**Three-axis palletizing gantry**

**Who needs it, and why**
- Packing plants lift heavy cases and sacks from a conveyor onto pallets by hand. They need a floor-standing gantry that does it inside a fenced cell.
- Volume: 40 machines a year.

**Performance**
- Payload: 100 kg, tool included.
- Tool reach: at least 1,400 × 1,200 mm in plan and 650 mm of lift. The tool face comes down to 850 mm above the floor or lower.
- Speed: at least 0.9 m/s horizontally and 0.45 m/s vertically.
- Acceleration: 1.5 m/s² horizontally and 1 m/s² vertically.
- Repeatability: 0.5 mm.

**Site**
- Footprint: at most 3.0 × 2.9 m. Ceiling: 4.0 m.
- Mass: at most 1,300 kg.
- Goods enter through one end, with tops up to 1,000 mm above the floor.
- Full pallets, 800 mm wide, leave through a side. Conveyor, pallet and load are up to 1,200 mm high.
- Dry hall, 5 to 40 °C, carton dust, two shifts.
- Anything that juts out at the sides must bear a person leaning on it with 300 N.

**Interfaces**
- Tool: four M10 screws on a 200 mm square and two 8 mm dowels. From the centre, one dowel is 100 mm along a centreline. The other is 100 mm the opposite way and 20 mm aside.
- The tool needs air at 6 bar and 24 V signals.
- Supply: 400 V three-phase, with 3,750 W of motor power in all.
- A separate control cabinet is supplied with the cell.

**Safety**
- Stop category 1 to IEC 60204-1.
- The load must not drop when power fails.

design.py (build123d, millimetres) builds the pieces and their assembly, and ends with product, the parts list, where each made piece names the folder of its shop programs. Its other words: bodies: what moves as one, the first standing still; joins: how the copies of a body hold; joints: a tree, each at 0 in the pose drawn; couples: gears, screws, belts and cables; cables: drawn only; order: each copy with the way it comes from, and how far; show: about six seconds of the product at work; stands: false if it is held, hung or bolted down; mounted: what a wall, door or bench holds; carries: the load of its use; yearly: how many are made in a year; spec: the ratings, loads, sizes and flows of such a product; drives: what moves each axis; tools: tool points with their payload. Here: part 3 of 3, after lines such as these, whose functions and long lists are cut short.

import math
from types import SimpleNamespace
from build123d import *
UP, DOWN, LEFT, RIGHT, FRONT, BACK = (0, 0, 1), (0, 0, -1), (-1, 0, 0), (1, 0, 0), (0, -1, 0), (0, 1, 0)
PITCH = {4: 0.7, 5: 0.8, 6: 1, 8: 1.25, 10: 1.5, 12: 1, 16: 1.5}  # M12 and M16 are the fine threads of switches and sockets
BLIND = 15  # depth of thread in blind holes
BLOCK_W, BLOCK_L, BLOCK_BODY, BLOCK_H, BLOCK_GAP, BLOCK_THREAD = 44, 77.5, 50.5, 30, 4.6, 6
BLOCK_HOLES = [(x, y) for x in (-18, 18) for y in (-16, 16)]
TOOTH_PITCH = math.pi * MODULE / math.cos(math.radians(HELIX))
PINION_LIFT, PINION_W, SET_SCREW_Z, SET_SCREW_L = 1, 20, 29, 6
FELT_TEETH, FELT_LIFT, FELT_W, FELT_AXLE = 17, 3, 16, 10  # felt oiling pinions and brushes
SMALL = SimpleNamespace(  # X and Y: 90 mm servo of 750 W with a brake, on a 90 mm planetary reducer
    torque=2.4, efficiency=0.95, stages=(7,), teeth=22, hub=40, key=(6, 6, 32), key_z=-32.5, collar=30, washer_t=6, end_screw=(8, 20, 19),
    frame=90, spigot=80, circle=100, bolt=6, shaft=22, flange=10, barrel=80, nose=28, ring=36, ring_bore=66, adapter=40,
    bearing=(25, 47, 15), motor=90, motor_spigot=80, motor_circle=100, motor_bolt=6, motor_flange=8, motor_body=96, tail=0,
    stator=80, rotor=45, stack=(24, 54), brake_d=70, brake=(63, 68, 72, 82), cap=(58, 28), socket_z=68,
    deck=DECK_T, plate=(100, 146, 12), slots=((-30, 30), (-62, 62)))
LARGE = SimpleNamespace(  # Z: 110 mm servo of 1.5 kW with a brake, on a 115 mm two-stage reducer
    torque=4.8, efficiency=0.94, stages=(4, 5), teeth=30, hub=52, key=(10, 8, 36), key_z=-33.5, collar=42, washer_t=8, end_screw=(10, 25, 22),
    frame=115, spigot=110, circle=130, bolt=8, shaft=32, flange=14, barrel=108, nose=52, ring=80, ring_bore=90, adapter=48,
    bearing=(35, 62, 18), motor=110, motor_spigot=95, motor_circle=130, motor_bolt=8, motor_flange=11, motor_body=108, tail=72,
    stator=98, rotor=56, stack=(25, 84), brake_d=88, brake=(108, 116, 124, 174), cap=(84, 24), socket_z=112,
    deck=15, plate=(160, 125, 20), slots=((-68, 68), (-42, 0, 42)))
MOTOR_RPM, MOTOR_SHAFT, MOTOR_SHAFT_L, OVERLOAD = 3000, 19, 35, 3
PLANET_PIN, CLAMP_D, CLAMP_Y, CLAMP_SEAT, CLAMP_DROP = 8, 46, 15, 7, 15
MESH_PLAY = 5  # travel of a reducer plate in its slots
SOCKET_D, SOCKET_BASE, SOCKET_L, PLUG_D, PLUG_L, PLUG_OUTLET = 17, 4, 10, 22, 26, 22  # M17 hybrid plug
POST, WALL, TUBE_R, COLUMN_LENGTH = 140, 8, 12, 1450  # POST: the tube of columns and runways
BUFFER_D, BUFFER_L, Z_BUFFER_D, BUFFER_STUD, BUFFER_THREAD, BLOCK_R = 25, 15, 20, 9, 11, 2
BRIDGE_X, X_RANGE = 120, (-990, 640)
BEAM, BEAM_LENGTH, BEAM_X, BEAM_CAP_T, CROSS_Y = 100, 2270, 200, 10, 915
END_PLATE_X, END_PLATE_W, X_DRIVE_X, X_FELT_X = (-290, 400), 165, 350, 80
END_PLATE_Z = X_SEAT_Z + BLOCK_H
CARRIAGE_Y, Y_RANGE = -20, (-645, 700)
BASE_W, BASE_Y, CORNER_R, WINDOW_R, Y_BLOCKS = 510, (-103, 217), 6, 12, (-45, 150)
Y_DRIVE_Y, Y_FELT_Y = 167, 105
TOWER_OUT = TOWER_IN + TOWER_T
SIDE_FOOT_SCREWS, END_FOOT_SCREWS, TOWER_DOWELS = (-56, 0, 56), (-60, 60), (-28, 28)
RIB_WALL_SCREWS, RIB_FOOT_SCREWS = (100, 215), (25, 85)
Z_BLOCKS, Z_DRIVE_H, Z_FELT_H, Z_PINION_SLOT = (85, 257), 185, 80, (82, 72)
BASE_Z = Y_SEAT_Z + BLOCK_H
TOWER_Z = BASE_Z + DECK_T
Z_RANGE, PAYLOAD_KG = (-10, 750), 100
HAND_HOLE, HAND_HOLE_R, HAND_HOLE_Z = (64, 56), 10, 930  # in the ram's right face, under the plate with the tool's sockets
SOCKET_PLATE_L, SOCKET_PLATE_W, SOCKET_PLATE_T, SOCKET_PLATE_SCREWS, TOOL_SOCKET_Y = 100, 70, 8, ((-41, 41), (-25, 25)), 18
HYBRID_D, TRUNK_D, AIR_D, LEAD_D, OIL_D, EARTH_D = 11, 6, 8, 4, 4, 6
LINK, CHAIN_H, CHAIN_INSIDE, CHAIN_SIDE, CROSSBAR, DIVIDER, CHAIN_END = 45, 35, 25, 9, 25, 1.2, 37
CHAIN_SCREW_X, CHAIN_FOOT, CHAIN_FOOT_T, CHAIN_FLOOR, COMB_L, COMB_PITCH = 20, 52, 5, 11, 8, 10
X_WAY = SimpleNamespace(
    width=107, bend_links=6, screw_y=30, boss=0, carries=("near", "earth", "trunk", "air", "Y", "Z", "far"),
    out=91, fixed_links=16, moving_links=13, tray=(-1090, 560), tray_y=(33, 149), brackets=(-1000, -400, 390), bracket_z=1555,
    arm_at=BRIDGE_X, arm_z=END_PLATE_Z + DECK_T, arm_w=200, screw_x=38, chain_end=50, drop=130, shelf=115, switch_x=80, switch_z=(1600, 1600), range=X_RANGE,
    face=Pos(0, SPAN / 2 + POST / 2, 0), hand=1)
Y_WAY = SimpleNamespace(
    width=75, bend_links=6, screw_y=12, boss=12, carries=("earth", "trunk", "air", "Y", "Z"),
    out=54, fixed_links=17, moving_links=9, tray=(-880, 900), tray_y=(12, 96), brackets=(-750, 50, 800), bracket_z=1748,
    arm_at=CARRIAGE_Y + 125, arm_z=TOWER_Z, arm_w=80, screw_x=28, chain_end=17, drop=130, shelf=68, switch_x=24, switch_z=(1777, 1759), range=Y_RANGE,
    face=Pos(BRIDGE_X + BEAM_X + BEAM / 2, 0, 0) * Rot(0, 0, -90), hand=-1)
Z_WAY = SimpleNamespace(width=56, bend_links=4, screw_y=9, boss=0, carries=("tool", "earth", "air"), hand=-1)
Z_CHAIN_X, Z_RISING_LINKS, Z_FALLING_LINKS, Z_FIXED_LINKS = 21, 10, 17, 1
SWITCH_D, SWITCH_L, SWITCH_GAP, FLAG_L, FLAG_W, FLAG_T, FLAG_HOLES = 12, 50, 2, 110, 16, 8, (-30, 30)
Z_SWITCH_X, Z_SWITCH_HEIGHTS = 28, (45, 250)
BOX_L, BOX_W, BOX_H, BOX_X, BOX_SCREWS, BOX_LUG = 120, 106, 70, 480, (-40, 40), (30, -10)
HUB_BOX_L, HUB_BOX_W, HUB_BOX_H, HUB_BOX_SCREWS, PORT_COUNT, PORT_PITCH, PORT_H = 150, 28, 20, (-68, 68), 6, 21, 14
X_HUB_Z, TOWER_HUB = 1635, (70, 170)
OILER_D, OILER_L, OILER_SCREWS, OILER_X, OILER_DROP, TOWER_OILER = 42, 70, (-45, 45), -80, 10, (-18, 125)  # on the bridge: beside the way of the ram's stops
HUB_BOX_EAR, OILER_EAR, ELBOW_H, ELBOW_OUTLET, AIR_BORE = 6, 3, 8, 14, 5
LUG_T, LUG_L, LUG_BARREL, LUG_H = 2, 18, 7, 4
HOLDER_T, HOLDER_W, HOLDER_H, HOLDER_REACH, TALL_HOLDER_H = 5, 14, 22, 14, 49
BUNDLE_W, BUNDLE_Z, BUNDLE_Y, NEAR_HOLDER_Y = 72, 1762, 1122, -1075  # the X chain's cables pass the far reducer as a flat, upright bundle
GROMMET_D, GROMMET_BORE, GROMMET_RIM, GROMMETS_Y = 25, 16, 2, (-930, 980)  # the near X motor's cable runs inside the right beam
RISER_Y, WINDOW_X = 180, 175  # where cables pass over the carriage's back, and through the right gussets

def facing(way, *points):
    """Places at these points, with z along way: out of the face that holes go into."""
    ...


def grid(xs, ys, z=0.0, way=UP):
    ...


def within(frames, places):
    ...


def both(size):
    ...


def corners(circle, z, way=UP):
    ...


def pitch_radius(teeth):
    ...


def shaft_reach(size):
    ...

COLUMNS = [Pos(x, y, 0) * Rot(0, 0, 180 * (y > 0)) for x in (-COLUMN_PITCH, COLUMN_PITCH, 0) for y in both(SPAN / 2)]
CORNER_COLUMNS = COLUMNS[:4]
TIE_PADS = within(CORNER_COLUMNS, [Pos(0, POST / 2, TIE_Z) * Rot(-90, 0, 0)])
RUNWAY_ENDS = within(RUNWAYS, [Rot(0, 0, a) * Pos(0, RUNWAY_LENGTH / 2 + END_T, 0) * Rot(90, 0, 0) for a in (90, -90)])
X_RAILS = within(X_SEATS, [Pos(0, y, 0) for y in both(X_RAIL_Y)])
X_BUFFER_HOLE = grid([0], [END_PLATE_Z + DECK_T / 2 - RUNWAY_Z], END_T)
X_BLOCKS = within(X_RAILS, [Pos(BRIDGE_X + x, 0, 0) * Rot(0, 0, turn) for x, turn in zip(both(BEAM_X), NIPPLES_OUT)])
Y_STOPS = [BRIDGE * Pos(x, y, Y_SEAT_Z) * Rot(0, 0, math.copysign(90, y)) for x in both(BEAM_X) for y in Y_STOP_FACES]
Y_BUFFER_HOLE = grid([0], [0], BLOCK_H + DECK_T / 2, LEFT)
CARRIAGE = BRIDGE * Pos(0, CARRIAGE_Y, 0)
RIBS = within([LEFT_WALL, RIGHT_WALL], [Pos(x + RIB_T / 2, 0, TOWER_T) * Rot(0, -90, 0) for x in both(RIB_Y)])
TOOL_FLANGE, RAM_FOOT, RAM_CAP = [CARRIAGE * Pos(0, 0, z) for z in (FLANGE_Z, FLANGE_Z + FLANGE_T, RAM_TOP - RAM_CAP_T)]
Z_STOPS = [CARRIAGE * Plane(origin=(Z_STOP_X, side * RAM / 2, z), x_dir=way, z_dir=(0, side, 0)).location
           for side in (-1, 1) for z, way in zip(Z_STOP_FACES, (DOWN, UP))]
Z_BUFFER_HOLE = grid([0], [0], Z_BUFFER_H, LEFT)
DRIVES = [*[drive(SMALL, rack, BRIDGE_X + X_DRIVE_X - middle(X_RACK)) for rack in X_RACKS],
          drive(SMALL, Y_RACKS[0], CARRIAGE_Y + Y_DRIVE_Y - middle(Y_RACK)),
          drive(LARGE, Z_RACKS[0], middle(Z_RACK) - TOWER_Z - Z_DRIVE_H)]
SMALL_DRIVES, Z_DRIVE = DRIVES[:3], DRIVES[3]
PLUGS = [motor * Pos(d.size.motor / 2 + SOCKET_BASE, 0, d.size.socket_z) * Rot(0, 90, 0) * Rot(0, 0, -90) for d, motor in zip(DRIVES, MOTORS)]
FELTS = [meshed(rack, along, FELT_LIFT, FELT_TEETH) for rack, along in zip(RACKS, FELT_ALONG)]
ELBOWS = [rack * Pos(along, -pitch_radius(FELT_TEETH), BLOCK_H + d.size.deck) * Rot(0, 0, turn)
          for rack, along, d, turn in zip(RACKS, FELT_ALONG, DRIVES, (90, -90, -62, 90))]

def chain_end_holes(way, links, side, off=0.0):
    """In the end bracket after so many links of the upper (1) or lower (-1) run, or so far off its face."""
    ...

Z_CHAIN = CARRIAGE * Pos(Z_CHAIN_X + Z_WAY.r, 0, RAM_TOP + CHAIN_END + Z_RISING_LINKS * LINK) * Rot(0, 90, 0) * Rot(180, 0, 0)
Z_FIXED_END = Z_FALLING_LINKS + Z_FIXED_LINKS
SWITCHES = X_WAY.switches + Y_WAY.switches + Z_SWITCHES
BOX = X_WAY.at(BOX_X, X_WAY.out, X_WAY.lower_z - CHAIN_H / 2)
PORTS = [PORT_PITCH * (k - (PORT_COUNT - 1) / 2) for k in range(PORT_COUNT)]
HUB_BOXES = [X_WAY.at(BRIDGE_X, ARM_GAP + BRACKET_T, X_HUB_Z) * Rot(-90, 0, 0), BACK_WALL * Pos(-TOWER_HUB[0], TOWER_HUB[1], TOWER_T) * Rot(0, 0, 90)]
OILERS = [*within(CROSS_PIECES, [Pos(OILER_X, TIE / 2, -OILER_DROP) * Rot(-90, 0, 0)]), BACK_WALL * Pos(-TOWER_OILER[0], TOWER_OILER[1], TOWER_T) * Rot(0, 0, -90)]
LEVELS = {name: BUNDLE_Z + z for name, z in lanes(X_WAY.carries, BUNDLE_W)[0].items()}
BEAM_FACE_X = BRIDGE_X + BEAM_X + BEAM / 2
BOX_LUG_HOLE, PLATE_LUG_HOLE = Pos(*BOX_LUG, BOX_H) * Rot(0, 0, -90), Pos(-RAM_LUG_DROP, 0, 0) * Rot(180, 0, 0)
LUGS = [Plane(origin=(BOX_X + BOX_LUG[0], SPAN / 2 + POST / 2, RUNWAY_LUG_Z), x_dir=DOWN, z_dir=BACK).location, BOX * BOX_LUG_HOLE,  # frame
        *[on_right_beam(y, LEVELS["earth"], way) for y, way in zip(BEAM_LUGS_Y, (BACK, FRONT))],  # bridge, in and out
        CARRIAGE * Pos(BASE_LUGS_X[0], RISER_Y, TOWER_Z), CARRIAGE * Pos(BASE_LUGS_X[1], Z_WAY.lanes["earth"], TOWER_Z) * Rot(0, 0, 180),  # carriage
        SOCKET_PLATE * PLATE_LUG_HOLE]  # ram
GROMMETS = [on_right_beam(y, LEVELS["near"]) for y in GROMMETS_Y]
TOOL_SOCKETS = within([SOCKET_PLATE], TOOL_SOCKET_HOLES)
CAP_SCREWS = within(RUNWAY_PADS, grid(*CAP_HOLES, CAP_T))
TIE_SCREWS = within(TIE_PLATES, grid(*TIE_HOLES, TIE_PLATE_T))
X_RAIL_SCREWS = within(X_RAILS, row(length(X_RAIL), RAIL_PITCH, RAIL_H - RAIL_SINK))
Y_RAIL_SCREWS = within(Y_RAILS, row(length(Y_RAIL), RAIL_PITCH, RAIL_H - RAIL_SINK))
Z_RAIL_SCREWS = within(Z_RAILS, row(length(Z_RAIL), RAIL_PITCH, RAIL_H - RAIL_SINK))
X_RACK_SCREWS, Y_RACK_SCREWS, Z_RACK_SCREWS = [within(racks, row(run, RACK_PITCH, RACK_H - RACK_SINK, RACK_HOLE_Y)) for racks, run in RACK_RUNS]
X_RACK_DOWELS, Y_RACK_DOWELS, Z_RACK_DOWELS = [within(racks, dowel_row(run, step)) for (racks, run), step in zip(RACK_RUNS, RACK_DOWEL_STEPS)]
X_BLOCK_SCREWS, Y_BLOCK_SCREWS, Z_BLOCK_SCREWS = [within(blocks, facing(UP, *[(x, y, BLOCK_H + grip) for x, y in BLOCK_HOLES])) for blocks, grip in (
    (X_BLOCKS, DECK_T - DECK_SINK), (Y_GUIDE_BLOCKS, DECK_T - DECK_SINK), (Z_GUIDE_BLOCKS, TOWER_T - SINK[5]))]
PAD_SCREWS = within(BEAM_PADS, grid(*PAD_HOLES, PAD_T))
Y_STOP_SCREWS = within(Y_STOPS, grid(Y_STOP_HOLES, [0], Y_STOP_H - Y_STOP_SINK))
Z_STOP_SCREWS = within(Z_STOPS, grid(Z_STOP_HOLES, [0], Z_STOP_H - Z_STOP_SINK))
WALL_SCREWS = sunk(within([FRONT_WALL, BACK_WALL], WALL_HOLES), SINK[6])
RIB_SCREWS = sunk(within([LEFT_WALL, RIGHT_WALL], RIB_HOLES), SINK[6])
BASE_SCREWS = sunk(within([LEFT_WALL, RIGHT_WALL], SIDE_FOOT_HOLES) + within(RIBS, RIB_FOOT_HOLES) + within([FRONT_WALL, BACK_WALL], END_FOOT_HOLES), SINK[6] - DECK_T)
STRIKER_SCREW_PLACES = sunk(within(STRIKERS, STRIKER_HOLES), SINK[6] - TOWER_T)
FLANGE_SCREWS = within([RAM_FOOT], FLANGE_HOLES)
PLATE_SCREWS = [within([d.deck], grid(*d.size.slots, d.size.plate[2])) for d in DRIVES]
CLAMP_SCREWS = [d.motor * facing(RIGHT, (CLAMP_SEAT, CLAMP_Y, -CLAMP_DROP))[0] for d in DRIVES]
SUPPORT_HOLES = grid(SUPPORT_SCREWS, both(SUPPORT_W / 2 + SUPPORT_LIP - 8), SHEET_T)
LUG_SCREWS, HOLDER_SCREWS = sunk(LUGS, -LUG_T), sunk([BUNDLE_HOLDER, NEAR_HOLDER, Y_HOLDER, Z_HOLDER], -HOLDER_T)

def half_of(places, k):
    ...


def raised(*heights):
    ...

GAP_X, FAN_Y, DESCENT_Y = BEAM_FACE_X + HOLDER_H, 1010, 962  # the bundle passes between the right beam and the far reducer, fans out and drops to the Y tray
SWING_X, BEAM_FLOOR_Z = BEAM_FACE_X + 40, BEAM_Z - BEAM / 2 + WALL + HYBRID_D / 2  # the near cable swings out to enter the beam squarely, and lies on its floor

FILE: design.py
TRUNK_H, AIR_H, TOOL_H, LEAD_H, BACK_Y = 13, 24, 34, 64, 240  # on the carriage: heights above its base, and the way behind the Y motor
PORT_LEAD = 25
PORT_Y = TOWER_OUT + HUB_BOX_H + PORT_H + PORT_LEAD  # where leads turn into the tower's hub


def cable(d, finish, *way):
    """Straight runs between (body, point) corners, rounded to three diameters or to a radius given after the point."""
    points, through = [Vector(stop[1]) for stop in way], []
    runs = [(b - a).normalized() for a, b in zip(points, points[1:])]
    for k, (body, _, *radius) in enumerate(way):
        before, after = runs[max(k - 1, 0)], runs[min(k, len(runs) - 1)]
        back = (radius[0] if radius else 3 * d) * math.tan(math.radians(before.get_angle(after)) / 2)
        for point, heading in ((points[k] - before * back, before), (points[k] + after * back, after)):
            if not through or (Vector(through[-1][1]) - point).length > 0.5:
                through.append([body, [round(v, 2) for v in point], [round(v, 3) for v in heading]])
    return {"d": d, "finish": finish, "through": through}


def on_bridge(*points):
    return [("bridge", p) for p in points]


def on_carriage(*points):
    """Points measured from the middle of the tower's foot."""
    return [("carriage", (BRIDGE_X + x, CARRIAGE_Y + y, TOWER_Z + h)) for x, y, h in points]


def spot(place, x=0.0, y=0.0, z=0.0):
    return (place * Pos(x, y, z)).position


def into_plug(body, k, lead):
    return [(body, spot(PLUGS[k], PLUG_OUTLET + out, 0, PLUG_L - 8)) for out in (lead, 0)]


def into_port(body, hub, port, lead):
    return [(body, spot(HUB_BOXES[hub], PORTS[port], 0, HUB_BOX_H + PORT_H + out)) for out in (lead, 0)]


def from_switch(body, k):
    return [(body, spot(SWITCHES[k], z=SWITCH_L + 5 + out)) for out in (0, 25)]


def from_oiler(body, k, side, lead):
    return [(body, spot(OILERS[k], OILER_L / 2 + 8 + out, 12 * side, OILER_D / 2 + 1)) for out in (0, lead)]


def into_elbow(body, k, lead):
    return [(body, spot(ELBOWS[k], ELBOW_OUTLET + out, 0, ELBOW_H)) for out in (lead, 0)]


def at_lug(body, k, lead=16):
    return [(body, spot(LUGS[k], LUG_L + out, 0, LUG_H)) for out in (0, lead)]


def round_the_bend(chain, way, name, fixed, bend, start):
    y = way.hand * way.lanes[name]
    return [(fixed, spot(chain, start, y, -way.r)), *[(bend, spot(chain, -way.r, y, z), way.r) for z in both(way.r)]]


def x_chain(name, rise_x=GAP_X):
    """From the connector box through the X chain, to where the cable turns up."""
    lane = X_WAY.lanes[name]
    return [("frame", spot(BOX, -BOX_L / 2 - 8, lane, CHAIN_H / 2)), *round_the_bend(X_WAY.chain, X_WAY, name, "frame", "bridge", X_WAY.fixed_links * LINK),
            ("bridge", spot(X_WAY.chain, rise_x - X_WAY.bend, lane, X_WAY.r))]


def over_the_runway(name):
    return on_bridge((GAP_X, BOX.position.Y + X_WAY.lanes[name], LEVELS[name]))


def y_chain(name, h, fan=True):
    """Down into the Y tray, through the Y chain, and up beside the carriage to h above its base."""
    x, level = Y_WAY.chain.position.X + Y_WAY.lanes[name], LEVELS[name]
    return [*on_bridge((GAP_X, FAN_Y, level)) * fan, *on_bridge((x, DESCENT_Y, level), (x, DESCENT_Y, Y_WAY.lower_z)),
            *round_the_bend(Y_WAY.chain, Y_WAY, name, "bridge", "bridge", LINK),
            *on_carriage((x - BRIDGE_X, RISER_Y, Y_WAY.upper_z - TOWER_Z), (x - BRIDGE_X, RISER_Y, h))]


def z_chain(name, h):
    """In under the chain support, through the Z chain and down the inside of the ram."""
    y = Z_WAY.lanes[name]
    return [*on_carriage((Z_CHAIN_X + 2 * Z_WAY.r, y, h)), *round_the_bend(Z_CHAIN, Z_WAY, name, "carriage", "ram", Z_FIXED_END * LINK - CROSSBAR),
            ("ram", spot(CARRIAGE, Z_CHAIN_X, y, HAND_HOLE_Z + 250))]


def into_socket(k):
    socket = TOOL_SOCKETS[k]
    return [("ram", spot(CARRIAGE, 0, socket.position.Y - CARRIAGE_Y, HAND_HOLE_Z + up)) for up in (100, 0)] + [("ram", spot(socket, z=-SOCKET_PLATE_T - 12))]


def into_tower_hub(port, x):
    return [*on_carriage((x, PORT_Y, TOWER_HUB[1] + PORTS[port])), *into_port("carriage", 1, port, PORT_LEAD)]


def through_the_beam():
    z, (front, back), inside = LEVELS["near"], GROMMETS_Y, BEAM_FACE_X - BEAM / 2
    return on_bridge((GAP_X, back + 85, z), (SWING_X, back + 45, z), (SWING_X, back, z), (inside, back, z), (inside, back - 100, z), (inside, back - 250, BEAM_FLOOR_Z),
                     (inside, front + 250, BEAM_FLOOR_Z), (inside, front + 100, z), (inside, front, z), (SWING_X, front, z), (SWING_X, front - 45, z), (GAP_X, front - 85, z))


PLUG_LEAD = spot(PLUGS[0], PLUG_OUTLET).X - GAP_X
NEAR_PLUG, FAR_PLUG, Y_PLUG, Z_PLUG = [spot(plug, 0, 0, PLUG_L - 8) for plug in PLUGS]
X_HUB_Y, TRUNK_Y = spot(HUB_BOXES[0], z=HUB_BOX_H + PORT_H).Y, BOX.position.Y + X_WAY.lanes["trunk"]
CABLES = [
    cable(HYBRID_D, "black rubber", *x_chain("near"), *over_the_runway("near"), *through_the_beam(), *on_bridge((GAP_X, NEAR_PLUG.Y, LEVELS["near"])),
          *into_plug("bridge", 0, PLUG_LEAD)),
    cable(HYBRID_D, "black rubber", *x_chain("far"), *over_the_runway("far"), *on_bridge((GAP_X, FAR_PLUG.Y, LEVELS["far"])), *into_plug("bridge", 1, PLUG_LEAD)),
    cable(HYBRID_D, "black rubber", *x_chain("Y"), *over_the_runway("Y"), *y_chain("Y", TOOL_H),
          *on_carriage((120, RISER_Y, TOOL_H), (70, RISER_Y, HOLDER_H), (-20, RISER_Y, HOLDER_H), (-70, BACK_Y, HOLDER_H), (-70, BACK_Y, Y_PLUG.Z - TOWER_Z)),
          *into_plug("carriage", 2, BACK_Y - Y_DRIVE_Y - PLUG_OUTLET)),
    cable(HYBRID_D, "black rubber", *x_chain("Z"), *over_the_runway("Z"), *y_chain("Z", TALL_HOLDER_H),
          *on_carriage((WINDOW_X, RISER_Y, TALL_HOLDER_H), (WINDOW_X, -140, TALL_HOLDER_H), (62, -240, 130), (62, Z_PLUG.Y - CARRIAGE_Y, 130)),
          *into_plug("carriage", 3, BRIDGE_X + 62 - Z_PLUG.X - PLUG_OUTLET)),
    # The trunk goes into the last port of the bridge's hub, and from the next one on to the first port of the tower's.
    cable(TRUNK_D, "black rubber", *x_chain("trunk", BRIDGE_X + 130), *on_bridge((BRIDGE_X + 130, X_HUB_Y + 30, X_HUB_Z)), *into_port("bridge", 0, 5, 30)),
    cable(TRUNK_D, "black rubber", *into_port("bridge", 0, 4, 42)[::-1],
          *on_bridge((GAP_X - 120, X_HUB_Y + 42, X_HUB_Z), (GAP_X - 50, TRUNK_Y, X_HUB_Z), (GAP_X, TRUNK_Y, X_HUB_Z)), *over_the_runway("trunk"),
          *y_chain("trunk", TRUNK_H), *on_carriage((160, RISER_Y, TRUNK_H), (110, PORT_Y, TRUNK_H)), *into_tower_hub(0, 110)),
    cable(TRUNK_D, "black rubber", *into_tower_hub(1, 135)[::-1],
          *on_carriage((135, PORT_Y, TOOL_H), (205, PORT_Y, TOOL_H), (BASE_W / 2 - 12, 90, TOOL_H), (BASE_W / 2 - 12, Z_WAY.lanes["tool"], TOOL_H)),
          *z_chain("tool", TOOL_H), *into_socket(0)),
    cable(AIR_D, "blue plastic", *x_chain("air"), *over_the_runway("air"), *y_chain("air", AIR_H),
          *on_carriage((BASE_W / 2 - 4, 130, AIR_H), (BASE_W / 2 - 4, Z_WAY.lanes["air"], AIR_H)), *z_chain("air", AIR_H), *into_socket(1)),
    *[cable(LEAD_D, "black rubber", *from_switch("bridge", k), *on_bridge((BRIDGE_X + PORTS[port], X_HUB_Y + 33, X_WAY.switch_z[k])), *into_port("bridge", 0, port, 33))
      for k, port in ((0, 0), (1, 3))],
    *[cable(LEAD_D, "black rubber", *from_switch("carriage", k), *on_carriage((340, y, LEAD_H), (x, y, LEAD_H), (x, y, TOWER_HUB[1] + PORTS[k])), *into_tower_hub(k, 100))
      for k, x, y in ((2, 112, SWITCHES[2].position.Y - CARRIAGE_Y), (3, 122, SWITCHES[3].position.Y - CARRIAGE_Y))],
    *[cable(LEAD_D, "black rubber", *from_switch("carriage", k), *into_tower_hub(k, Z_SWITCH_X)) for k in (4, 5)],
    *[cable(OIL_D, "grey plastic", *from_oiler("bridge", k, 1, X_FELT_X - OILER_X - OILER_L / 2 - 8),
            *into_elbow("bridge", k, abs(spot(ELBOWS[k], ELBOW_OUTLET).Y - spot(OILERS[k], z=OILER_D / 2 + 1).Y))) for k in (0, 1)],
    cable(OIL_D, "grey plastic", *from_oiler("carriage", 2, 1, 30), *on_carriage((-30, 110, ELBOW_H)), *into_elbow("carriage", 2, 5)),
    cable(OIL_D, "grey plastic", *from_oiler("carriage", 2, -1, 20), *on_carriage((100, 125, 72), (WINDOW_X - 10, 115, 76)), *into_elbow("carriage", 3, 147)),
    # The earth conductor: from the box to the frame, and through each chain from one link's lug to the next's.
    cable(EARTH_D, "green plastic", *at_lug("frame", 0), ("frame", (*list(spot(LUGS[0], z=LUG_H))[:2], spot(LUGS[1], z=LUG_H).Z)), *at_lug("frame", 1)[::-1]),
    cable(EARTH_D, "green plastic", *x_chain("earth"), *over_the_runway("earth"), *on_bridge((GAP_X, BUNDLE_Y - 13, LEVELS["earth"])), *at_lug("bridge", 2, 9)[::-1]),
    cable(EARTH_D, "green plastic", *at_lug("bridge", 3), *y_chain("earth", LUG_H, fan=False), *at_lug("carriage", 4)[::-1]),
    cable(EARTH_D, "green plastic", *at_lug("carriage", 5), *z_chain("earth", LUG_H), ("ram", spot(CARRIAGE, Z_CHAIN_X, 0, HAND_HOLE_Z + 42)), *at_lug("ram", 6, 9)[::-1]),
]


# ================================================================ the product
def named(name, count, first=1):
    """Names of copies; count is a number, or the list of their places."""
    return [f"{name}-{first + k}" for k in range(count if isinstance(count, int) else len(count))]


def share(name, count, k):
    """The kth lot of count copies."""
    return named(name, count, k * count + 1)


def one(*names):
    return [f"{name}-1" for name in names]


def heading(place, way=UP):
    return [round(v, 4) + 0.0 for v in (Location((0, 0, 0), place.orientation) * Pos(way)).position]


def put(names, way=UP, travel=200):
    return {"put": [names] if isinstance(names, str) else names, "from": list(way), "travel": travel}


def screwed(name, places, first=1):
    """One step for each direction that these screws go in."""
    lots = {}
    for copy, place in zip(named(name, places, first), places):
        lots.setdefault(tuple(heading(place)), []).append(copy)
    return [put(lot, way, 70) for way, lot in lots.items()]


def group(name, first, *steps):
    return {"group": name, "steps": [{"put": [first] if isinstance(first, str) else first}, *steps]}


def welds(piece, others):
    return [[other, piece, "weld"] for other in others]


def made(material, finish, *names):
    return {name: {"folder": name.lower().replace(" ", "_"), "material": material, "finish": finish} for name in names}


def bought(what, material, finish, **parts):
    """The parts of one bought article; each is its grams, or (grams, further words)."""
    return {name.replace("_", " "): {"bought": what, "material": material, "finish": finish, "grams": part if isinstance(part, int) else part[0], **({} if isinstance(part, int) else part[1])}
            for name, part in parts.items()}


def threads(places, size, depth, male=False, pitch=None):
    return [{"male": male, "d": size, "pitch": pitch or PITCH[size], "from": list(p.position), "to": list(spot(p, z=-depth))} for p in places]


def tapped_for(places, size, depth, male=False, pitch=None):
    return {"threads": threads(places, size, depth, male, pitch)}


def servo_threads(size):
    return tapped_for(facing(RIGHT, (size.motor / 2 + SOCKET_BASE + SOCKET_L, 0, size.socket_z)), SOCKET_D, SOCKET_L, True, 1)


def pinion_threads(size):
    return tapped_for(facing(RIGHT, (size.hub / 2, 0, SET_SCREW_Z)), 6, size.hub / 2 - size.shaft / 2 - 0.4 * size.key[1] - 0.3)


def shaft_thread(size):
    return tapped_for(grid([0], [0], -shaft_reach(size), DOWN), size.end_screw[0], size.end_screw[2])


def chain_threads(way, links, side):
    return tapped_for(chain_end_holes(way, links, side), 5, CHAIN_FLOOR)


def thrust(size):
    """Rated force of one drive at its rack, in N."""
    return round(size.torque * math.prod(size.stages) * size.efficiency * 1000 / pitch_radius(size.teeth))


def speed(size):
    return round(MOTOR_RPM / 60 / math.prod(size.stages) * size.teeth * TOOTH_PITCH)


STEEL, ALUMINIUM, SHEET, GREY = "mild steel S235", "aluminium 6061-T6", "steel DC01", "#a8a8a8 paint"
GUIDE = "linear guide, size 20 profile rail with HGH20CA ball blocks"
SERVO = "AC servo motor 90 mm, 400 V 750 W, 2.4 N m at 3000 rpm, 24 V brake of 3.2 N m, absolute encoder, hybrid socket"
Z_SERVO = "AC servo motor 110 mm, 400 V 1500 W, 4.8 N m at 3000 rpm, 24 V brake of 8 N m, absolute encoder, hybrid socket"
REDUCER = "planetary reducer 90 mm, 7:1, taper roller output bearings, shaft with key and tapped centre"
Z_REDUCER = "planetary reducer 115 mm, two stages, 20:1, taper roller output bearings, shaft with key and tapped centre"
FELT = "felt oiling pinion, module 2, 17 teeth, on a hollow M8 axle"
BLOCK_THREADS = tapped_for(facing(UP, *[(x, y, BLOCK_H) for x, y in BLOCK_HOLES]), 5, BLOCK_THREAD)
CLAMP_THREAD = tapped_for(facing(RIGHT, (-0.75, CLAMP_Y, -CLAMP_DROP)), 5, 14)
STUD = tapped_for([Location()], 6, BUFFER_STUD, True)
SOCKET_THREAD = tapped_for([Location()], 16, SOCKET_PLATE_T, True)
SCREWS = {
    "M4x12": ["Hub screw"], "M5x8": ["Box screw"], "M5x10": ["Lubricator screw"], "M5x12": ["Run screw", "Z loop screw", "Support screw", "Holder screw"],
    "M5x14": ["Z block screw"], "M5x20": ["X rack screw", "Y rack screw", "Z rack screw"],
    "M5x16": ["X rail screw", "Y rail screw", "Z rail screw", "X block screw", "Y block screw", "Socket plate screw", "Loop screw", "Clamp screw"],
    "M6x10": ["Earth screw"], "M6x14": ["Reducer screw", "Bracket screw"], "M6x16": ["Arm screw"], "M6x20": ["Wall screw", "Gusset screw", "Striker screw", "Motor screw"],
    "M6x25": ["Base screw", "Plate screw"], "M6x35": ["Z stop screw"],
    "M8x25": ["Flange screw", "Z reducer screw", "Z motor screw", "Pad screw"], "M8x35": ["Z plate screw"], "M8x60": ["Y stop screw"],
    "M10x20": ["Tie screw"], "M10x25": ["Cap screw"]}
PIECES = {
    **made(STEEL, GREY, "Foot plate", "Column tube", "Foot gusset", "Column cap", "Tie pad", "Tie plate", "Tie tube", "Runway tube", "Runway pad", "Runway end",
           "X seat", "End plate", "Beam pad", "Left beam", "Right beam", "Beam cap", "Cross piece", "Left seat", "Right seat", "Stop seat",
           "Ram tube", "Ram cap", "Ram foot", "Tool flange", "Socket plate", "Z rail seat", "Z rack seat", "X tray bracket", "Y tray bracket", "X chain arm", "Y chain arm"),
    **made(SHEET, GREY, "X tray", "Y tray"),
    **made(SHEET, "#d0d0d0 paint", "Chain support"),
    **made(STEEL, "zinc steel", "Flag", "End washer", "Z end washer"),
    **made(ALUMINIUM, GREY, "Carriage base", "Left wall", "Right wall", "Front wall", "Back wall", "Tower gusset", "Plain gusset"),
    **made(ALUMINIUM, "aluminium", "Y stop", "Z stop", "Striker", "Reducer plate", "Z reducer plate"),
    **{name: {"bought": f"ISO4762 {size}", "finish": "blackened steel"} for size, names in SCREWS.items() for name in names},
    "Flag screw": {"bought": "ISO10642 M5x16"}, "End screw": {"bought": "ISO10642 M8x20"}, "Z end screw": {"bought": "ISO10642 M10x25"},
    "Set screw": {"bought": "ISO4026 M6x6"}, "Switch nut": {"bought": "ISO4035 M12x1"},
    "Plate washer": {"bought": "ISO7089 M6"}, "Z plate washer": {"bought": "ISO7089 M8"}, "Cap washer": {"bought": "ISO7089 M10"},
    "Tower dowel": {"bought": "ISO2338 6x16"}, "Flange dowel": {"bought": "ISO2338 6x16"},
    **{f"{axis} rack dowel": {"bought": "ISO2338 6x28"} for axis in "XYZ"},
    **bought(GUIDE, "steel", "chrome", X_rail=5530, Y_rail=4070, Z_rail=2510, X_block=(300, BLOCK_THREADS), Y_block=(300, BLOCK_THREADS), Z_block=(300, BLOCK_THREADS)),
    **bought("helical rack, module 2, 20 x 20, hardened, 2200 long", "steel", "blackened steel", X_rack=6050),
    **bought("helical rack, module 2, 20 x 20, hardened, 1590 long", "steel", "blackened steel", Y_rack=4370),
    **bought("helical rack, module 2, 20 x 20, hardened, 920 long", "steel", "blackened steel", Z_rack=2530),
    **bought("helical pinion, module 2, 22 teeth, bore 22 keyed, long hub, recessed face, case-hardened and ground", "steel", "steel", Pinion=(370, pinion_threads(SMALL))),
    **bought("helical pinion, module 2, 30 teeth, bore 32 keyed, long hub, recessed face, case-hardened and ground", "steel", "steel", Z_pinion=(640, pinion_threads(LARGE))),
    **bought("parallel key DIN 6885 A 6 x 6 x 32", "steel", "steel", Key=9),
    **bought("parallel key DIN 6885 A 10 x 8 x 36", "steel", "steel", Z_key=21),
    **bought(REDUCER, "aluminium", "aluminium", Reducer_nose=(440, tapped_for(corners(SMALL.circle, 0, DOWN), SMALL.bolt, SMALL.flange)),
             Reducer_adapter=(520, tapped_for(corners(SMALL.motor_circle, 0), SMALL.motor_bolt, BLIND + 2))),
    **bought(REDUCER, "steel", "blackened steel", X_ring_gear=450),
    **bought(REDUCER, "steel", "steel", Y_ring_gear=450, Output_bearing=110, Input_bearing=115, Output_shaft=(500, shaft_thread(SMALL)), Planet=85, Sun_hub=(250, CLAMP_THREAD)),
    **bought(REDUCER, "rubber NBR", "black rubber", Lip_seal=12),
    **bought(Z_REDUCER, "aluminium", "aluminium", Z_reducer_nose=(1200, tapped_for(corners(LARGE.circle, 0, DOWN), LARGE.bolt, LARGE.flange)),
             Z_reducer_adapter=(1250, tapped_for(corners(LARGE.motor_circle, 0), LARGE.motor_bolt, BLIND + 2))),
    **bought(Z_REDUCER, "steel", "steel", Z_ring_gear=1750, Z_output_bearing=220, Z_input_bearing=115, Z_output_shaft=(1200, shaft_thread(LARGE)), Z_planet=125,
             Z_middle_carrier=590, Z_input_planet=160, Z_sun_hub=(330, CLAMP_THREAD)),
    **bought(Z_REDUCER, "rubber NBR", "black rubber", Z_lip_seal=20),
    **bought(SERVO, "aluminium", "black paint", Motor_case=(720, servo_threads(SMALL)), Encoder_cap=45),
    **bought(SERVO, "steel", "copper", Stator=850),
    **bought(SERVO, "steel", "steel", Rotor=620, Front_bearing=70, Rear_bearing=45, Brake=280, Brake_armature=90),
    **bought(SERVO, "copper", "copper", Brake_coil=60),
    **bought(SERVO, "FR4", "green plastic", Encoder=15),
    **bought(Z_SERVO, "aluminium", "black paint", Z_motor_case=(1800, servo_threads(LARGE)), Z_encoder_cap=90),
    **bought(Z_SERVO, "steel", "copper", Z_stator=2400),
    **bought(Z_SERVO, "steel", "steel", Z_rotor=1600, Z_front_bearing=70, Z_rear_bearing=45, Z_brake=1300, Z_brake_armature=300),
    **bought(Z_SERVO, "copper", "copper", Z_brake_coil=300),
    **bought(Z_SERVO, "FR4", "green plastic", Z_encoder=15),

    **bought("hybrid motor plug M17, keyed, angled, 630 V 14 A", "zinc", "black paint", Motor_plug=(60, tapped_for(facing(DOWN, (0, 0, 0)), SOCKET_D, SOCKET_L + 1, pitch=1))),
    **bought(FELT, "felt", "felt", Felt_pinion=5),
    **bought(FELT, "steel", "steel", Felt_axle=(30, tapped_for(raised(BLOCK_H + 8), 8, 8, True))),
    **bought("round oiling brush on a hollow M8 stem", "brass", "brass", Oil_brush=(35, tapped_for(raised(BLOCK_H + 8), 8, 8, True))),
    **bought("push-in elbow M8 for 4 mm tube", "brass", "chrome", Oil_elbow=(12, tapped_for([Location()], 8, 6, True))),
    **bought("automatic metering lubricator, 60 ml, with its own battery", "PA6", "grey plastic", Lubricator=160),
    **bought("polyurethane buffer 25 x 15, M6 stud", "TPU", "#d9dd55 plastic", X_buffer=(14, STUD), Y_buffer=(14, STUD)),
    **bought("polyurethane buffer 20 x 15, M6 stud", "TPU", "#8c2f3a plastic", Z_buffer=(10, STUD)),
    **bought("energy chain 25 x 89, R 87, 35 links with dividers and combed end brackets", "PA6", "black plastic",
             X_chain_run=(1050, chain_threads(X_WAY, X_WAY.fixed_links, -1)), X_chain_loop=(1230, chain_threads(X_WAY, X_WAY.moving_links, 1))),
    **bought("energy chain 25 x 57, R 87, 32 links with dividers and combed end brackets", "PA6", "black plastic",
             Y_chain_run=(520, chain_threads(Y_WAY, Y_WAY.moving_links, 1)), Y_chain_loop=(1230, chain_threads(Y_WAY, Y_WAY.fixed_links, -1))),
    **bought("energy chain 25 x 38, R 59, 32 links with dividers and combed end brackets", "PA6", "black plastic",
             Z_chain_run=(80, chain_threads(Z_WAY, Z_FIXED_END, -1)), Z_chain_loop=1400),
    **bought("inductive limit switch M12, 24 V PNP normally closed, 4 mm range", "brass", "chrome", Limit_switch=(30, tapped_for(raised(SWITCH_L), SWITCH_D, SWITCH_L, True))),
    **bought("connector box with heavy-duty socket: four motors 400 V 16 A with earth, 24 V, field bus and air", "aluminium", "grey paint",
             Connector_box=(850, {"threads": threads(grid(BOX_SCREWS, [0], 0, DOWN), 5, 8) + threads([BOX_LUG_HOLE], 6, 10)})),
    **bought("field-bus sensor hub, six M12 ports (bus and supply in and out, inputs, tool), 24 V 4 A", "PA6", "dark grey plastic", Sensor_hub=150),
    **bought("ring terminal M6 for 4 mm2 earth wire, with toothed washer", "copper", "zinc steel", Earth_lug=4),
    **bought("stand-off cable holder 22 high, with tie", "PA6", "black plastic", Cable_holder=5),
    **bought("stand-off cable holder 22 high, long foot, with tie", "PA6", "black plastic", Bundle_holder=8),
    **bought("stand-off cable holder 49 high, with tie", "PA6", "black plastic", Tall_cable_holder=7),
    **bought("grommet for a 25 mm hole in 8 mm wall, bore 16", "rubber NBR", "black rubber", Grommet=5),
    **bought("bulkhead socket M12, 8 pins, 24 V 2 A", "brass", "chrome", Signal_socket=(35, SOCKET_THREAD)),
    **bought("bulkhead air coupling for 8 mm hose, 10 bar", "brass", "brass", Air_coupling=(35, SOCKET_THREAD)),
}


def drive_parts(k):
    """The copies of drive k, by what they do."""
    z = DRIVES[k] is Z_DRIVE

    def own(name, count=1):
        return named(f"Z {name.lower()}", count) if z else share(name, count, k)

    ring = (["X ring gear-1"], ["X ring gear-2"], ["Y ring gear-1"], ["Z ring gear-1"])[k]
    return SimpleNamespace(
        name=("X near", "X far", "Y", "Z")[k], axis="XXYZ"[k], on=("bridge", "bridge", "carriage", "carriage")[k],
        rack=("X rack-1", "X rack-2", "Y rack-1", "Z rack-1")[k],
        housing=own("Reducer nose") + ring + own("Reducer adapter") + own("Lip seal") + own("Output bearing", 2) + own("Input bearing"),
        output=own("Output shaft") + own("Planet", 3), middle=one("Z middle carrier") + named("Z input planet", 3) if z else [], sun=own("Sun hub"),
        case=own("Motor case") + own("Stator") + own("Front bearing") + own("Rear bearing") + own("Encoder") + own("Encoder cap")
        + own("Brake") + own("Brake coil") + own("Brake armature"),
        rotor=own("Rotor"), key=own("Key"), pinion=own("Pinion"), end_washer=own("End washer"), end_screw=own("End screw"),
        plate=own("Reducer plate"), reducer_screws=own("Reducer screw", 4),
        washers=own("Plate washer", len(PLATE_SCREWS[k])), plate_screws=own("Plate screw", len(PLATE_SCREWS[k])), motor_screws=own("Motor screw", 4),
        clamp=share("Clamp screw", 1, k), set=share("Set screw", 1, k), plug=share("Motor plug", 1, k), oil=share("Oil elbow", 1, k),
        felt=share("Felt pinion", 1, k) * (k < 2), axle=share("Felt axle", 1, k) if k < 2 else share("Oil brush", 1, k - 2))


PARTS = [drive_parts(k) for k in range(len(DRIVES))]
Z_PARTS = PARTS[3]


def standing(p):
    return p.housing + p.case + p.plate + p.reducer_screws + p.washers + p.plate_screws + p.motor_screws + p.axle + p.oil + p.plug


BODIES = {
    "frame": named("Foot plate", COLUMNS),
    "bridge": [
        *named("X block", X_BLOCKS), *named("X block screw", X_BLOCK_SCREWS), *named("End plate", 2), *named("Beam pad", 4), *named("Pad screw", PAD_SCREWS),
        *one("Left beam", "Right beam", "Left seat", "Right seat", "Y rack", "Y tray", "Y chain loop", "X chain arm", "X chain loop", "Sensor hub"),
        *named("Beam cap", 4), *named("Cross piece", 2), *named("Stop seat", 4), *named("Y rail", 2), *named("Y rack dowel", Y_RACK_DOWELS),
        *named("Y rail screw", Y_RAIL_SCREWS), *named("Y rack screw", Y_RACK_SCREWS), *named("Y stop", 4), *named("Y stop screw", Y_STOP_SCREWS), *named("Y buffer", 4),
        *named("Y tray bracket", 3), *share("Bracket screw", 6, 1), *share("Run screw", 2, 1), *share("Flag", 2, 1), *share("Flag screw", 4, 1),
        *named("Arm screw", 2), *named("Loop screw", 2), *named("Limit switch", 2), *named("Switch nut", 2), *named("Hub screw", 2),
        *share("Earth lug", 2, 1), *share("Earth screw", 2, 1), "Bundle holder-1", "Cable holder-1", *named("Holder screw", 2), *named("Grommet", GROMMETS),
        *named("Lubricator", 2), *named("Lubricator screw", 4), *standing(PARTS[0]), *standing(PARTS[1])],
    "carriage": [
        *one("Carriage base", "Left wall", "Right wall", "Front wall", "Back wall", "Plain gusset", "Y chain arm", "Y chain run", "Chain support", "Z chain run"),
        *named("Y block", 4), *named("Y block screw", Y_BLOCK_SCREWS), *named("Z block", 4), *named("Z block screw", Z_BLOCK_SCREWS),
        *named("Tower gusset", 3), *named("Wall screw", WALL_SCREWS), *named("Gusset screw", RIB_SCREWS), *named("Base screw", BASE_SCREWS),
        *named("Tower dowel", 4), *named("Striker", 4), *named("Striker screw", STRIKER_SCREW_PLACES), *named("Support screw", SUPPORT_HOLES),
        *share("Run screw", 2, 2), *share("Arm screw", 2, 1), *share("Loop screw", 2, 1), *named("Limit switch", 4, 3), *named("Switch nut", 4, 3),
        *share("Earth lug", 2, 2), *share("Earth screw", 2, 2), "Cable holder-2", "Tall cable holder-1", *share("Holder screw", 2, 1),
        "Sensor hub-2", *share("Hub screw", 2, 1), "Lubricator-3", *share("Lubricator screw", 2, 2), *standing(PARTS[2]), *standing(Z_PARTS)],
    "ram": [
        *one("Ram tube", "Ram cap", "Ram foot", "Tool flange", "Socket plate", "Signal socket", "Air coupling", "Z rail seat", "Z rack seat", "Z rack", "Z chain loop"),
        *named("Flange screw", FLANGE_SCREWS), *named("Flange dowel", 2), *named("Socket plate screw", 4), *named("Z rail", 2), *named("Z rail screw", Z_RAIL_SCREWS),
        *named("Z rack screw", Z_RACK_SCREWS), *named("Z rack dowel", Z_RACK_DOWELS), *named("Z stop", 4), *named("Z stop screw", Z_STOP_SCREWS), *named("Z buffer", 4),
        *named("Z loop screw", 2), *share("Flag", 2, 2), *share("Flag screw", 4, 2), "Earth lug-7", "Earth screw-7"],
    # The planets go round with their carriers; their spin on their pins is left out
    **{f"{p.name} pinion": p.pinion + p.output + p.key + p.set + p.end_washer + p.end_screw for p in PARTS},
    **{f"{p.name} rotor": p.rotor + p.sun + p.clamp for p in PARTS},
    **{f"{p.name} felt": p.felt for p in PARTS[:2]},
    "Z input stage": Z_PARTS.middle}


def spins(name, on, place):
    return {"name": name, "type": "hinge", "on": on, "moves": name, "at": list(place.position), "axis": heading(place)}


def on_rack(name, p, wheel, teeth):
    return {"follows": name, "drive": p.axis, "ratio": math.degrees(1 / pitch_radius(teeth)), "between": [wheel, p.rack]}


def geared(follows, driver, ratio, sun, planet):
    return {"follows": follows, "drive": driver, "ratio": ratio, "between": [sun, planet], "unit": True}


# The ranges are the controller's. Just past each end lies a switch; the buffers meet 105 mm past the end on X, 85 on Y and 30 on Z, with the pinions still in mesh.
# That is room to stop from full speed and load after 20 ms of delay, on X with the carriage at one end of the bridge; the buffers take a run-in at teaching speed.
JOINTS = [
    {"name": "X", "type": "slide", "on": "frame", "moves": "bridge", "at": [BRIDGE_X, 0, END_PLATE_Z], "axis": RIGHT, "range": X_RANGE},
    {"name": "Y", "type": "slide", "on": "bridge", "moves": "carriage", "at": [BRIDGE_X, CARRIAGE_Y, BASE_Z], "axis": BACK, "range": Y_RANGE},
    {"name": "Z", "type": "slide", "on": "carriage", "moves": "ram", "at": [BRIDGE_X, CARRIAGE_Y, TOWER_Z + Z_DRIVE_H], "axis": UP, "range": Z_RANGE},
    *[spins(f"{p.name} {what}", p.on, place) for p, d in zip(PARTS, DRIVES) for what, place in (("pinion", d.pinion), ("rotor", d.motor))],
    *[spins(f"{p.name} felt", p.on, place) for p, place in zip(PARTS[:2], FELTS)],
    spins("Z input stage", "carriage", Z_DRIVE.reducer)]
COUPLES = [
    *[on_rack(f"{p.name} pinion", p, p.pinion[0], d.size.teeth) for p, d in zip(PARTS, DRIVES)],
    *[on_rack(f"{p.name} felt", p, p.felt[0], FELT_TEETH) for p in PARTS[:2]],
    *[geared(f"{p.name} rotor", f"{p.name} pinion", SMALL.stages[0], p.sun[0], p.output[1]) for p in PARTS[:3]],
    geared("Z input stage", "Z pinion", LARGE.stages[0], Z_PARTS.middle[0], Z_PARTS.output[1]),
    geared("Z rotor", "Z input stage", LARGE.stages[1], Z_PARTS.sun[0], Z_PARTS.middle[1])]

# All welds are MIG: fillets, and flare-bevel grooves where a seat's edge lies over a tube's corner. Seats are stitch-welded along both edges.
# Each runway, the bridge and the ram are then straightened to 1 mm and stress-relieved; their seats are milled in one clamping, tapped and reamed.
# Dowels are m6 in H7, a light drive fit; they are drawn size on size
JOINS = [
    *[join for k in range(len(COLUMNS)) for join in (
        *welds(f"Column tube-{k + 1}", share("Foot plate", 1, k) + share("Column cap", 1, k) + share("Foot gusset", 4, k) + share("Tie pad", 1, k) * (k < len(CORNER_COLUMNS))),
        *welds(f"Foot plate-{k + 1}", share("Foot gusset", 4, k)))],
    *[join for k in range(2) for join in (
        *welds(f"Tie tube-{k + 1}", share("Tie plate", 2, k)),
        *welds(f"Runway tube-{k + 1}", share("Runway pad", 3, k) + share("Runway end", 2, k) + share("X seat", 1, k)))],
    *[join for k, side in enumerate(("Left", "Right")) for join in welds(
        f"{side} beam-1", share("Beam cap", 2, k) + named("Cross piece", 2) + [f"Beam pad-{k + 1}", f"Beam pad-{k + 3}"] + one(f"{side} seat") + share("Stop seat", 2, k))],
    *welds("Ram tube-1", one("Ram cap", "Ram foot", "Z rail seat", "Z rack seat")),
    *welds("X tray-1", named("X tray bracket", 3)), *welds("Y tray-1", named("Y tray bracket", 3)),
    *[[dowel, "Carriage base-1", "press"] for dowel in named("Tower dowel", 4)], *[[dowel, "Tool flange-1", "press"] for dowel in named("Flange dowel", 2)],
    *[[dowel, f"X seat-{k + 1}", "press"] for k in range(2) for dowel in half_of(named("X rack dowel", X_RACK_DOWELS), k)],
    *[[dowel, "Left seat-1", "press"] for dowel in named("Y rack dowel", Y_RACK_DOWELS)],
    *[[dowel, "Z rack seat-1", "press"] for dowel in named("Z rack dowel", Z_RACK_DOWELS)],
    *[[grommet, "Right beam-1", "snap"] for grommet in named("Grommet", GROMMETS)],
    *[[p.sun[0], p.rotor[0], "clamp"] for p in PARTS]]


def column_steps(k):
    pad = [put(share("Tie pad", 1, k), heading(TIE_PADS[k]))] if k < len(CORNER_COLUMNS) else []
    return [group(f"column {k + 1}", share("Foot plate", 1, k), put(share("Column tube", 1, k)), put(share("Foot gusset", 4, k), UP, COLUMN_LENGTH + 50),
                  put(share("Column cap", 1, k)), *pad), put(f"@column {k + 1}")]


def runway_steps(k):
    return [group(f"tie {k + 1}", share("Tie tube", 1, k), *[put(plate, way) for plate, way in zip(share("Tie plate", 2, k), (FRONT, BACK))]),
            put(f"@tie {k + 1}", (LEFT, RIGHT)[k], 300),
            group(f"runway {k + 1}", share("Runway tube", 1, k), put(share("X seat", 1, k)),
                  *[put(end, way) for end, way in zip(share("Runway end", 2, k), (LEFT, RIGHT))], put(share("Runway pad", 3, k), DOWN)),
            put(f"@runway {k + 1}")]


def felt_steps(k):
    axis = heading(FELTS[k])
    return [put(PARTS[k].axle + PARTS[k].felt, [-v for v in axis], 60), put(PARTS[k].oil, axis, 40)]


def drive_steps(k):
    """The reducer takes its pinion and plate on the bench, goes in clear of the rack and slides into mesh; the motor follows."""
    p, d = PARTS[k], DRIVES[k]
    out, back, radial = heading(d.deck), heading(d.deck, DOWN), heading(d.pinion, RIGHT)
    return [group(f"{p.name} reducer", p.housing + p.output + p.middle + p.sun, put(p.key, radial, 80), put(p.pinion, back, 80),
                  put(p.end_washer, back, 40), put(p.end_screw, back, 70), put(p.set, radial, 80), put(p.plate, back, 100), put(p.reducer_screws, back, 100)),
            {"put": [f"@{p.name} reducer"], "path": [[MESH_PLAY * v for v in heading(d.deck, FRONT)], [250 * v for v in out]]},
            put(p.washers, out, 200), put(p.plate_screws, out, 200), put(p.case + p.rotor, out, 100), put(p.motor_screws, out, 250),
            put(p.clamp, heading(CLAMP_SCREWS[k]), 80), put(p.plug, heading(PLUGS[k]), 40)]


def way_steps(k, way, axis):
    """Tray, arm, chain, flags and switches of the X or the Y axis."""
    out = heading(way.face, BACK)
    return [group(f"{axis} tray", one(f"{axis} tray"), put(named(f"{axis} tray bracket", 3), DOWN, 250)), put(f"@{axis} tray", out),
            put(share("Bracket screw", 6, k), out, 120), put(share("Flag", 2, k), out, 120), put(share("Flag screw", 4, k), out, 120),
            put(one(f"{axis} chain run", f"{axis} chain loop"), UP, 400), put(share("Run screw", 2, k), DOWN, 70),
            put(one(f"{axis} chain arm")), put(share("Arm screw", 2, k)), put(share("Loop screw", 2, k)),
            put(share("Limit switch", 2, k), out, 120), put(share("Switch nut", 2, k), out, 120)]


def tower_side(k, wall, gussets):
    inward = (RIGHT, LEFT)[k]
    return [group(f"tower side {k + 1}", one(wall), put(gussets, (LEFT, RIGHT)[k]), put(share("Gusset screw", 4, k), inward, 70))]


def tower_end(k, wall, *more):
    out = (FRONT, BACK)[k]
    return [group(f"tower end {k + 1}", one(wall), put(share("Striker", 2, k), (BACK, FRONT)[k]), put(share("Striker screw", 4, k), out, 70), *more)]


SIDE_SCREWS = 2 * len(SIDE_FOOT_SCREWS) + len(RIBS) * len(RIB_FOOT_SCREWS)
# The rear Z rail's screws stay loose until all four blocks are tight on the tongue; each is then tightened as the ram slides it out of the tower.
# Weldments are tapped and painted before they go on, and the ram rests on its buffers until its drive is in; the steps don't show this
ORDER = [
    *[step for k in range(len(COLUMNS)) for step in column_steps(k)], *[step for k in range(2) for step in runway_steps(k)],
    *screwed("Tie screw", TIE_SCREWS), put(named("Cap washer", CAP_SCREWS), UP, 250), put(named("Cap screw", CAP_SCREWS), UP, 250),
    put(named("X rail", X_RAILS)), *screwed("X rail screw", X_RAIL_SCREWS), put(named("X rack", 2)), *screwed("X rack screw", X_RACK_SCREWS),
    *screwed("X rack dowel", X_RACK_DOWELS), put(named("X block", X_BLOCKS), LEFT, 1750), *screwed("X buffer", within(RUNWAY_ENDS, X_BUFFER_HOLE)),
    *[step for k in range(2) for step in (group(f"end plate {k + 1}", share("End plate", 1, k), *felt_steps(k)), put(f"@end plate {k + 1}"))],
    *screwed("X block screw", X_BLOCK_SCREWS),
    group("bridge", "Left beam-1", put(named("Cross piece", 2), RIGHT), put("Right beam-1", RIGHT), put(["Beam cap-1", "Beam cap-3"], FRONT), put(["Beam cap-2", "Beam cap-4"], BACK),
          put(named("Beam pad", 4), DOWN), put(one("Left seat", "Right seat")), put(named("Stop seat", 4))),
    put("@bridge"), put(named("Pad screw", PAD_SCREWS)),
    put(named("Y rail", 2)), *screwed("Y rail screw", Y_RAIL_SCREWS), put("Y rack-1"), *screwed("Y rack screw", Y_RACK_SCREWS),
    *screwed("Y rack dowel", Y_RACK_DOWELS), put(named("Y block", 4), FRONT, 1500),
    put(named("Y stop", 4)), *screwed("Y stop screw", Y_STOP_SCREWS), *screwed("Y buffer", within(Y_STOPS, Y_BUFFER_HOLE)),
    put(named("Lubricator", 2), BACK, 100), put(named("Lubricator screw", 4), BACK, 70),
    group("ram", "Ram tube-1", put("Z rack seat-1", FRONT), put("Z rail seat-1", LEFT), put("Ram cap-1"), put("Ram foot-1", DOWN),
          put(named("Z rail", 2), LEFT), *screwed("Z rail screw", Z_RAIL_SCREWS), put("Z rack-1", FRONT), *screwed("Z rack screw", Z_RACK_SCREWS),
          *screwed("Z rack dowel", Z_RACK_DOWELS), put(named("Z block", 4), UP, 450),
          put(share("Z stop", 2, 0), FRONT), put(share("Z stop", 2, 1), BACK), *screwed("Z stop screw", Z_STOP_SCREWS),
          *screwed("Z buffer", within(Z_STOPS, Z_BUFFER_HOLE)), put(share("Flag", 2, 2), BACK), put(share("Flag screw", 4, 2), BACK)),
    *tower_side(0, "Left wall", one("Tower gusset", "Plain gusset")), *tower_side(1, "Right wall", named("Tower gusset", 2, 2)),
    *tower_end(0, "Front wall", *felt_steps(3)), *tower_end(1, "Back wall"),
    group("carriage", "Carriage base-1", *felt_steps(2), put(named("Tower dowel", 4)), put("@tower side 1"), put("@tower side 2"), put(named("Base screw", SIDE_SCREWS), DOWN, 70),
          put("@ram", UP, 1450), put(named("Z block screw", Z_BLOCK_SCREWS), LEFT), put("@tower end 1", FRONT), put("@tower end 2", BACK),
          *screwed("Wall screw", WALL_SCREWS), *screwed("Base screw", BASE_SCREWS[SIDE_SCREWS:], SIDE_SCREWS + 1)),
    put("@carriage", UP, 1200), put(named("Y block screw", Y_BLOCK_SCREWS), UP, 70),
    group("flange", "Tool flange-1", put(named("Flange dowel", 2))),
    put("@flange", DOWN), put(named("Flange screw", len(FLANGE_SCREWS) - 2, 3), UP, 70),
    {"put": named("Flange screw", 2), "path": [[0, 0, 70], [-100, 0, 0]]},  # these two lie under the rails
    group("sockets", "Socket plate-1", put(one("Signal socket", "Air coupling"), RIGHT, 70), put("Earth lug-7", LEFT, 70), put("Earth screw-7", LEFT, 70)),
    put("@sockets", RIGHT, 100), put(named("Socket plate screw", 4), RIGHT, 70),
    put("Chain support-1", RIGHT), put(named("Support screw", SUPPORT_HOLES), RIGHT),
    put(one("Z chain run", "Z chain loop"), UP, 500), put(share("Run screw", 2, 2), RIGHT), put(named("Z loop screw", 2), UP, 70),
    put(share("Limit switch", 2, 2), BACK), put(share("Switch nut", 2, 2), BACK), put("Sensor hub-2", BACK), put(share("Hub screw", 2, 1), BACK),
    put("Lubricator-3", BACK), put(share("Lubricator screw", 2, 2), BACK),
    *way_steps(0, X_WAY, "X"), put("Sensor hub-1", BACK), put(named("Hub screw", 2), BACK), put("Connector box-1", UP, 300), put(named("Box screw", 2), DOWN, 70),
    *way_steps(1, Y_WAY, "Y"),
    *screwed("Earth lug", LUGS[:-1]), *screwed("Earth screw", LUG_SCREWS[:-1]), *screwed("Grommet", GROMMETS),
    put(one("Bundle holder", "Cable holder"), RIGHT), put(["Cable holder-2", "Tall cable holder-1"], UP, 400), *screwed("Holder screw", HOLDER_SCREWS),
    *[step for k in range(len(DRIVES)) for step in drive_steps(k)]]

product = {
    "name": "Three-axis palletizing gantry",
    "yearly": 40,
    "pieces": PIECES,
    "bodies": BODIES,
    "joins": JOINS,
    "joints": JOINTS,
    "couples": COUPLES,
    "drives": [{"joint": p.axis, "by": [p.case[1], p.rotor[0]], "rated": thrust(d.size), "peak": OVERLOAD * thrust(d.size), "speed": speed(d.size), "brake": True}
               for p, d in zip(PARTS, DRIVES)],
    "tools": [{"on": "Tool flange-1", "at": list(TOOL_FLANGE.position), "payload_kg": PAYLOAD_KG}],
    "carries": [{"on": ["Tool flange-1"], "newtons": round(PAYLOAD_KG * 9.81)}],
    # The cabinet (isolator, breakers, four servo drives, braking resistor, fused 24 V supply, safety relay, PLC) stands apart and plugs into the connector box.
    #   400 V three-phase, 6 kVA, to the drives. X near, X far and Y: 2 A rated, 6 A peak each. Z: 4 A rated, 12 A peak.
    #   Each motor has one chain-rated hybrid cable (4 x 1 mm2 with earth, a brake pair and an encoder pair) from its own drive to its plug.
    #   Each drive's brake output lifts its motor's brake through that cable: 24 V, 0.5 A on X and Y and 1 A on Z. Without it the springs close the brake.
    #   A 4 mm2 earth conductor runs from the box's earth terminal to the frame, and through the three chains to lugs on bridge, carriage and ram.
    #   24 V 4 A and the field bus, by the trunk, to the hub on the bridge (trunk in and out, two X switches)
    #   and on to the hub on the tower (trunk in, tool socket limited to 2 A, two Y and two Z switches).
    #   The cell's stop buttons and gates drop the safety relay, and any of the six normally closed limit switches does the same through the PLC.
    #   That is a category 1 stop (SS1): all four drives brake at peak current; 0.3 s later the relay's first timed contacts close all four brakes.
    #   The drives go on holding until the brakes grip: the second contacts cut the torque at 0.5 s, so that the ram can't drop.
    #   If the mains fail, the brakes alone stop X and Y in some 150 mm and hold the ram. The gates stay locked until all axes stand.
    #   Air at 6 bar runs through all three chains to the coupling on the ram's side. The lubricators have their own batteries.
    #   The cables are tied to the combs at each chain's ends and to the holders; those ties are left out where no holder stands
    "cables": CABLES,
    "order": ORDER,
    "show": [  # the moves of one palletizing cycle, within the drives' speeds: take from the infeed, lift, across, down onto the stack, and back
        {"move": {"Z": -10}, "seconds": 0.2},
        {"move": {"Z": 375}, "seconds": 1.3},
        {"move": {"X": 630, "Y": -400}, "seconds": 1.1},
        {"move": {"Z": 180}, "seconds": 0.7},
        {"move": {"Z": 375}, "seconds": 0.7},
        {"move": {"X": 0, "Y": 0}, "seconds": 1.1},
        {"move": {"Z": 0}, "seconds": 1.2}],
    "spec": {
        "grams": 1_100_000,
        "size": [2690, 2515, 2820], "volts": 400, "watts": 3750,
        "flows": [{"of": "air", "bar": 6, "in": list(spot(TOOL_SOCKETS[1], z=-SOCKET_PLATE_T - 10)), "out": list(spot(TOOL_SOCKETS[1], z=5)), "bore": 4}]},
    "stands": False,
    "mounted": named("Foot plate", COLUMNS),  # anchored to the floor
}
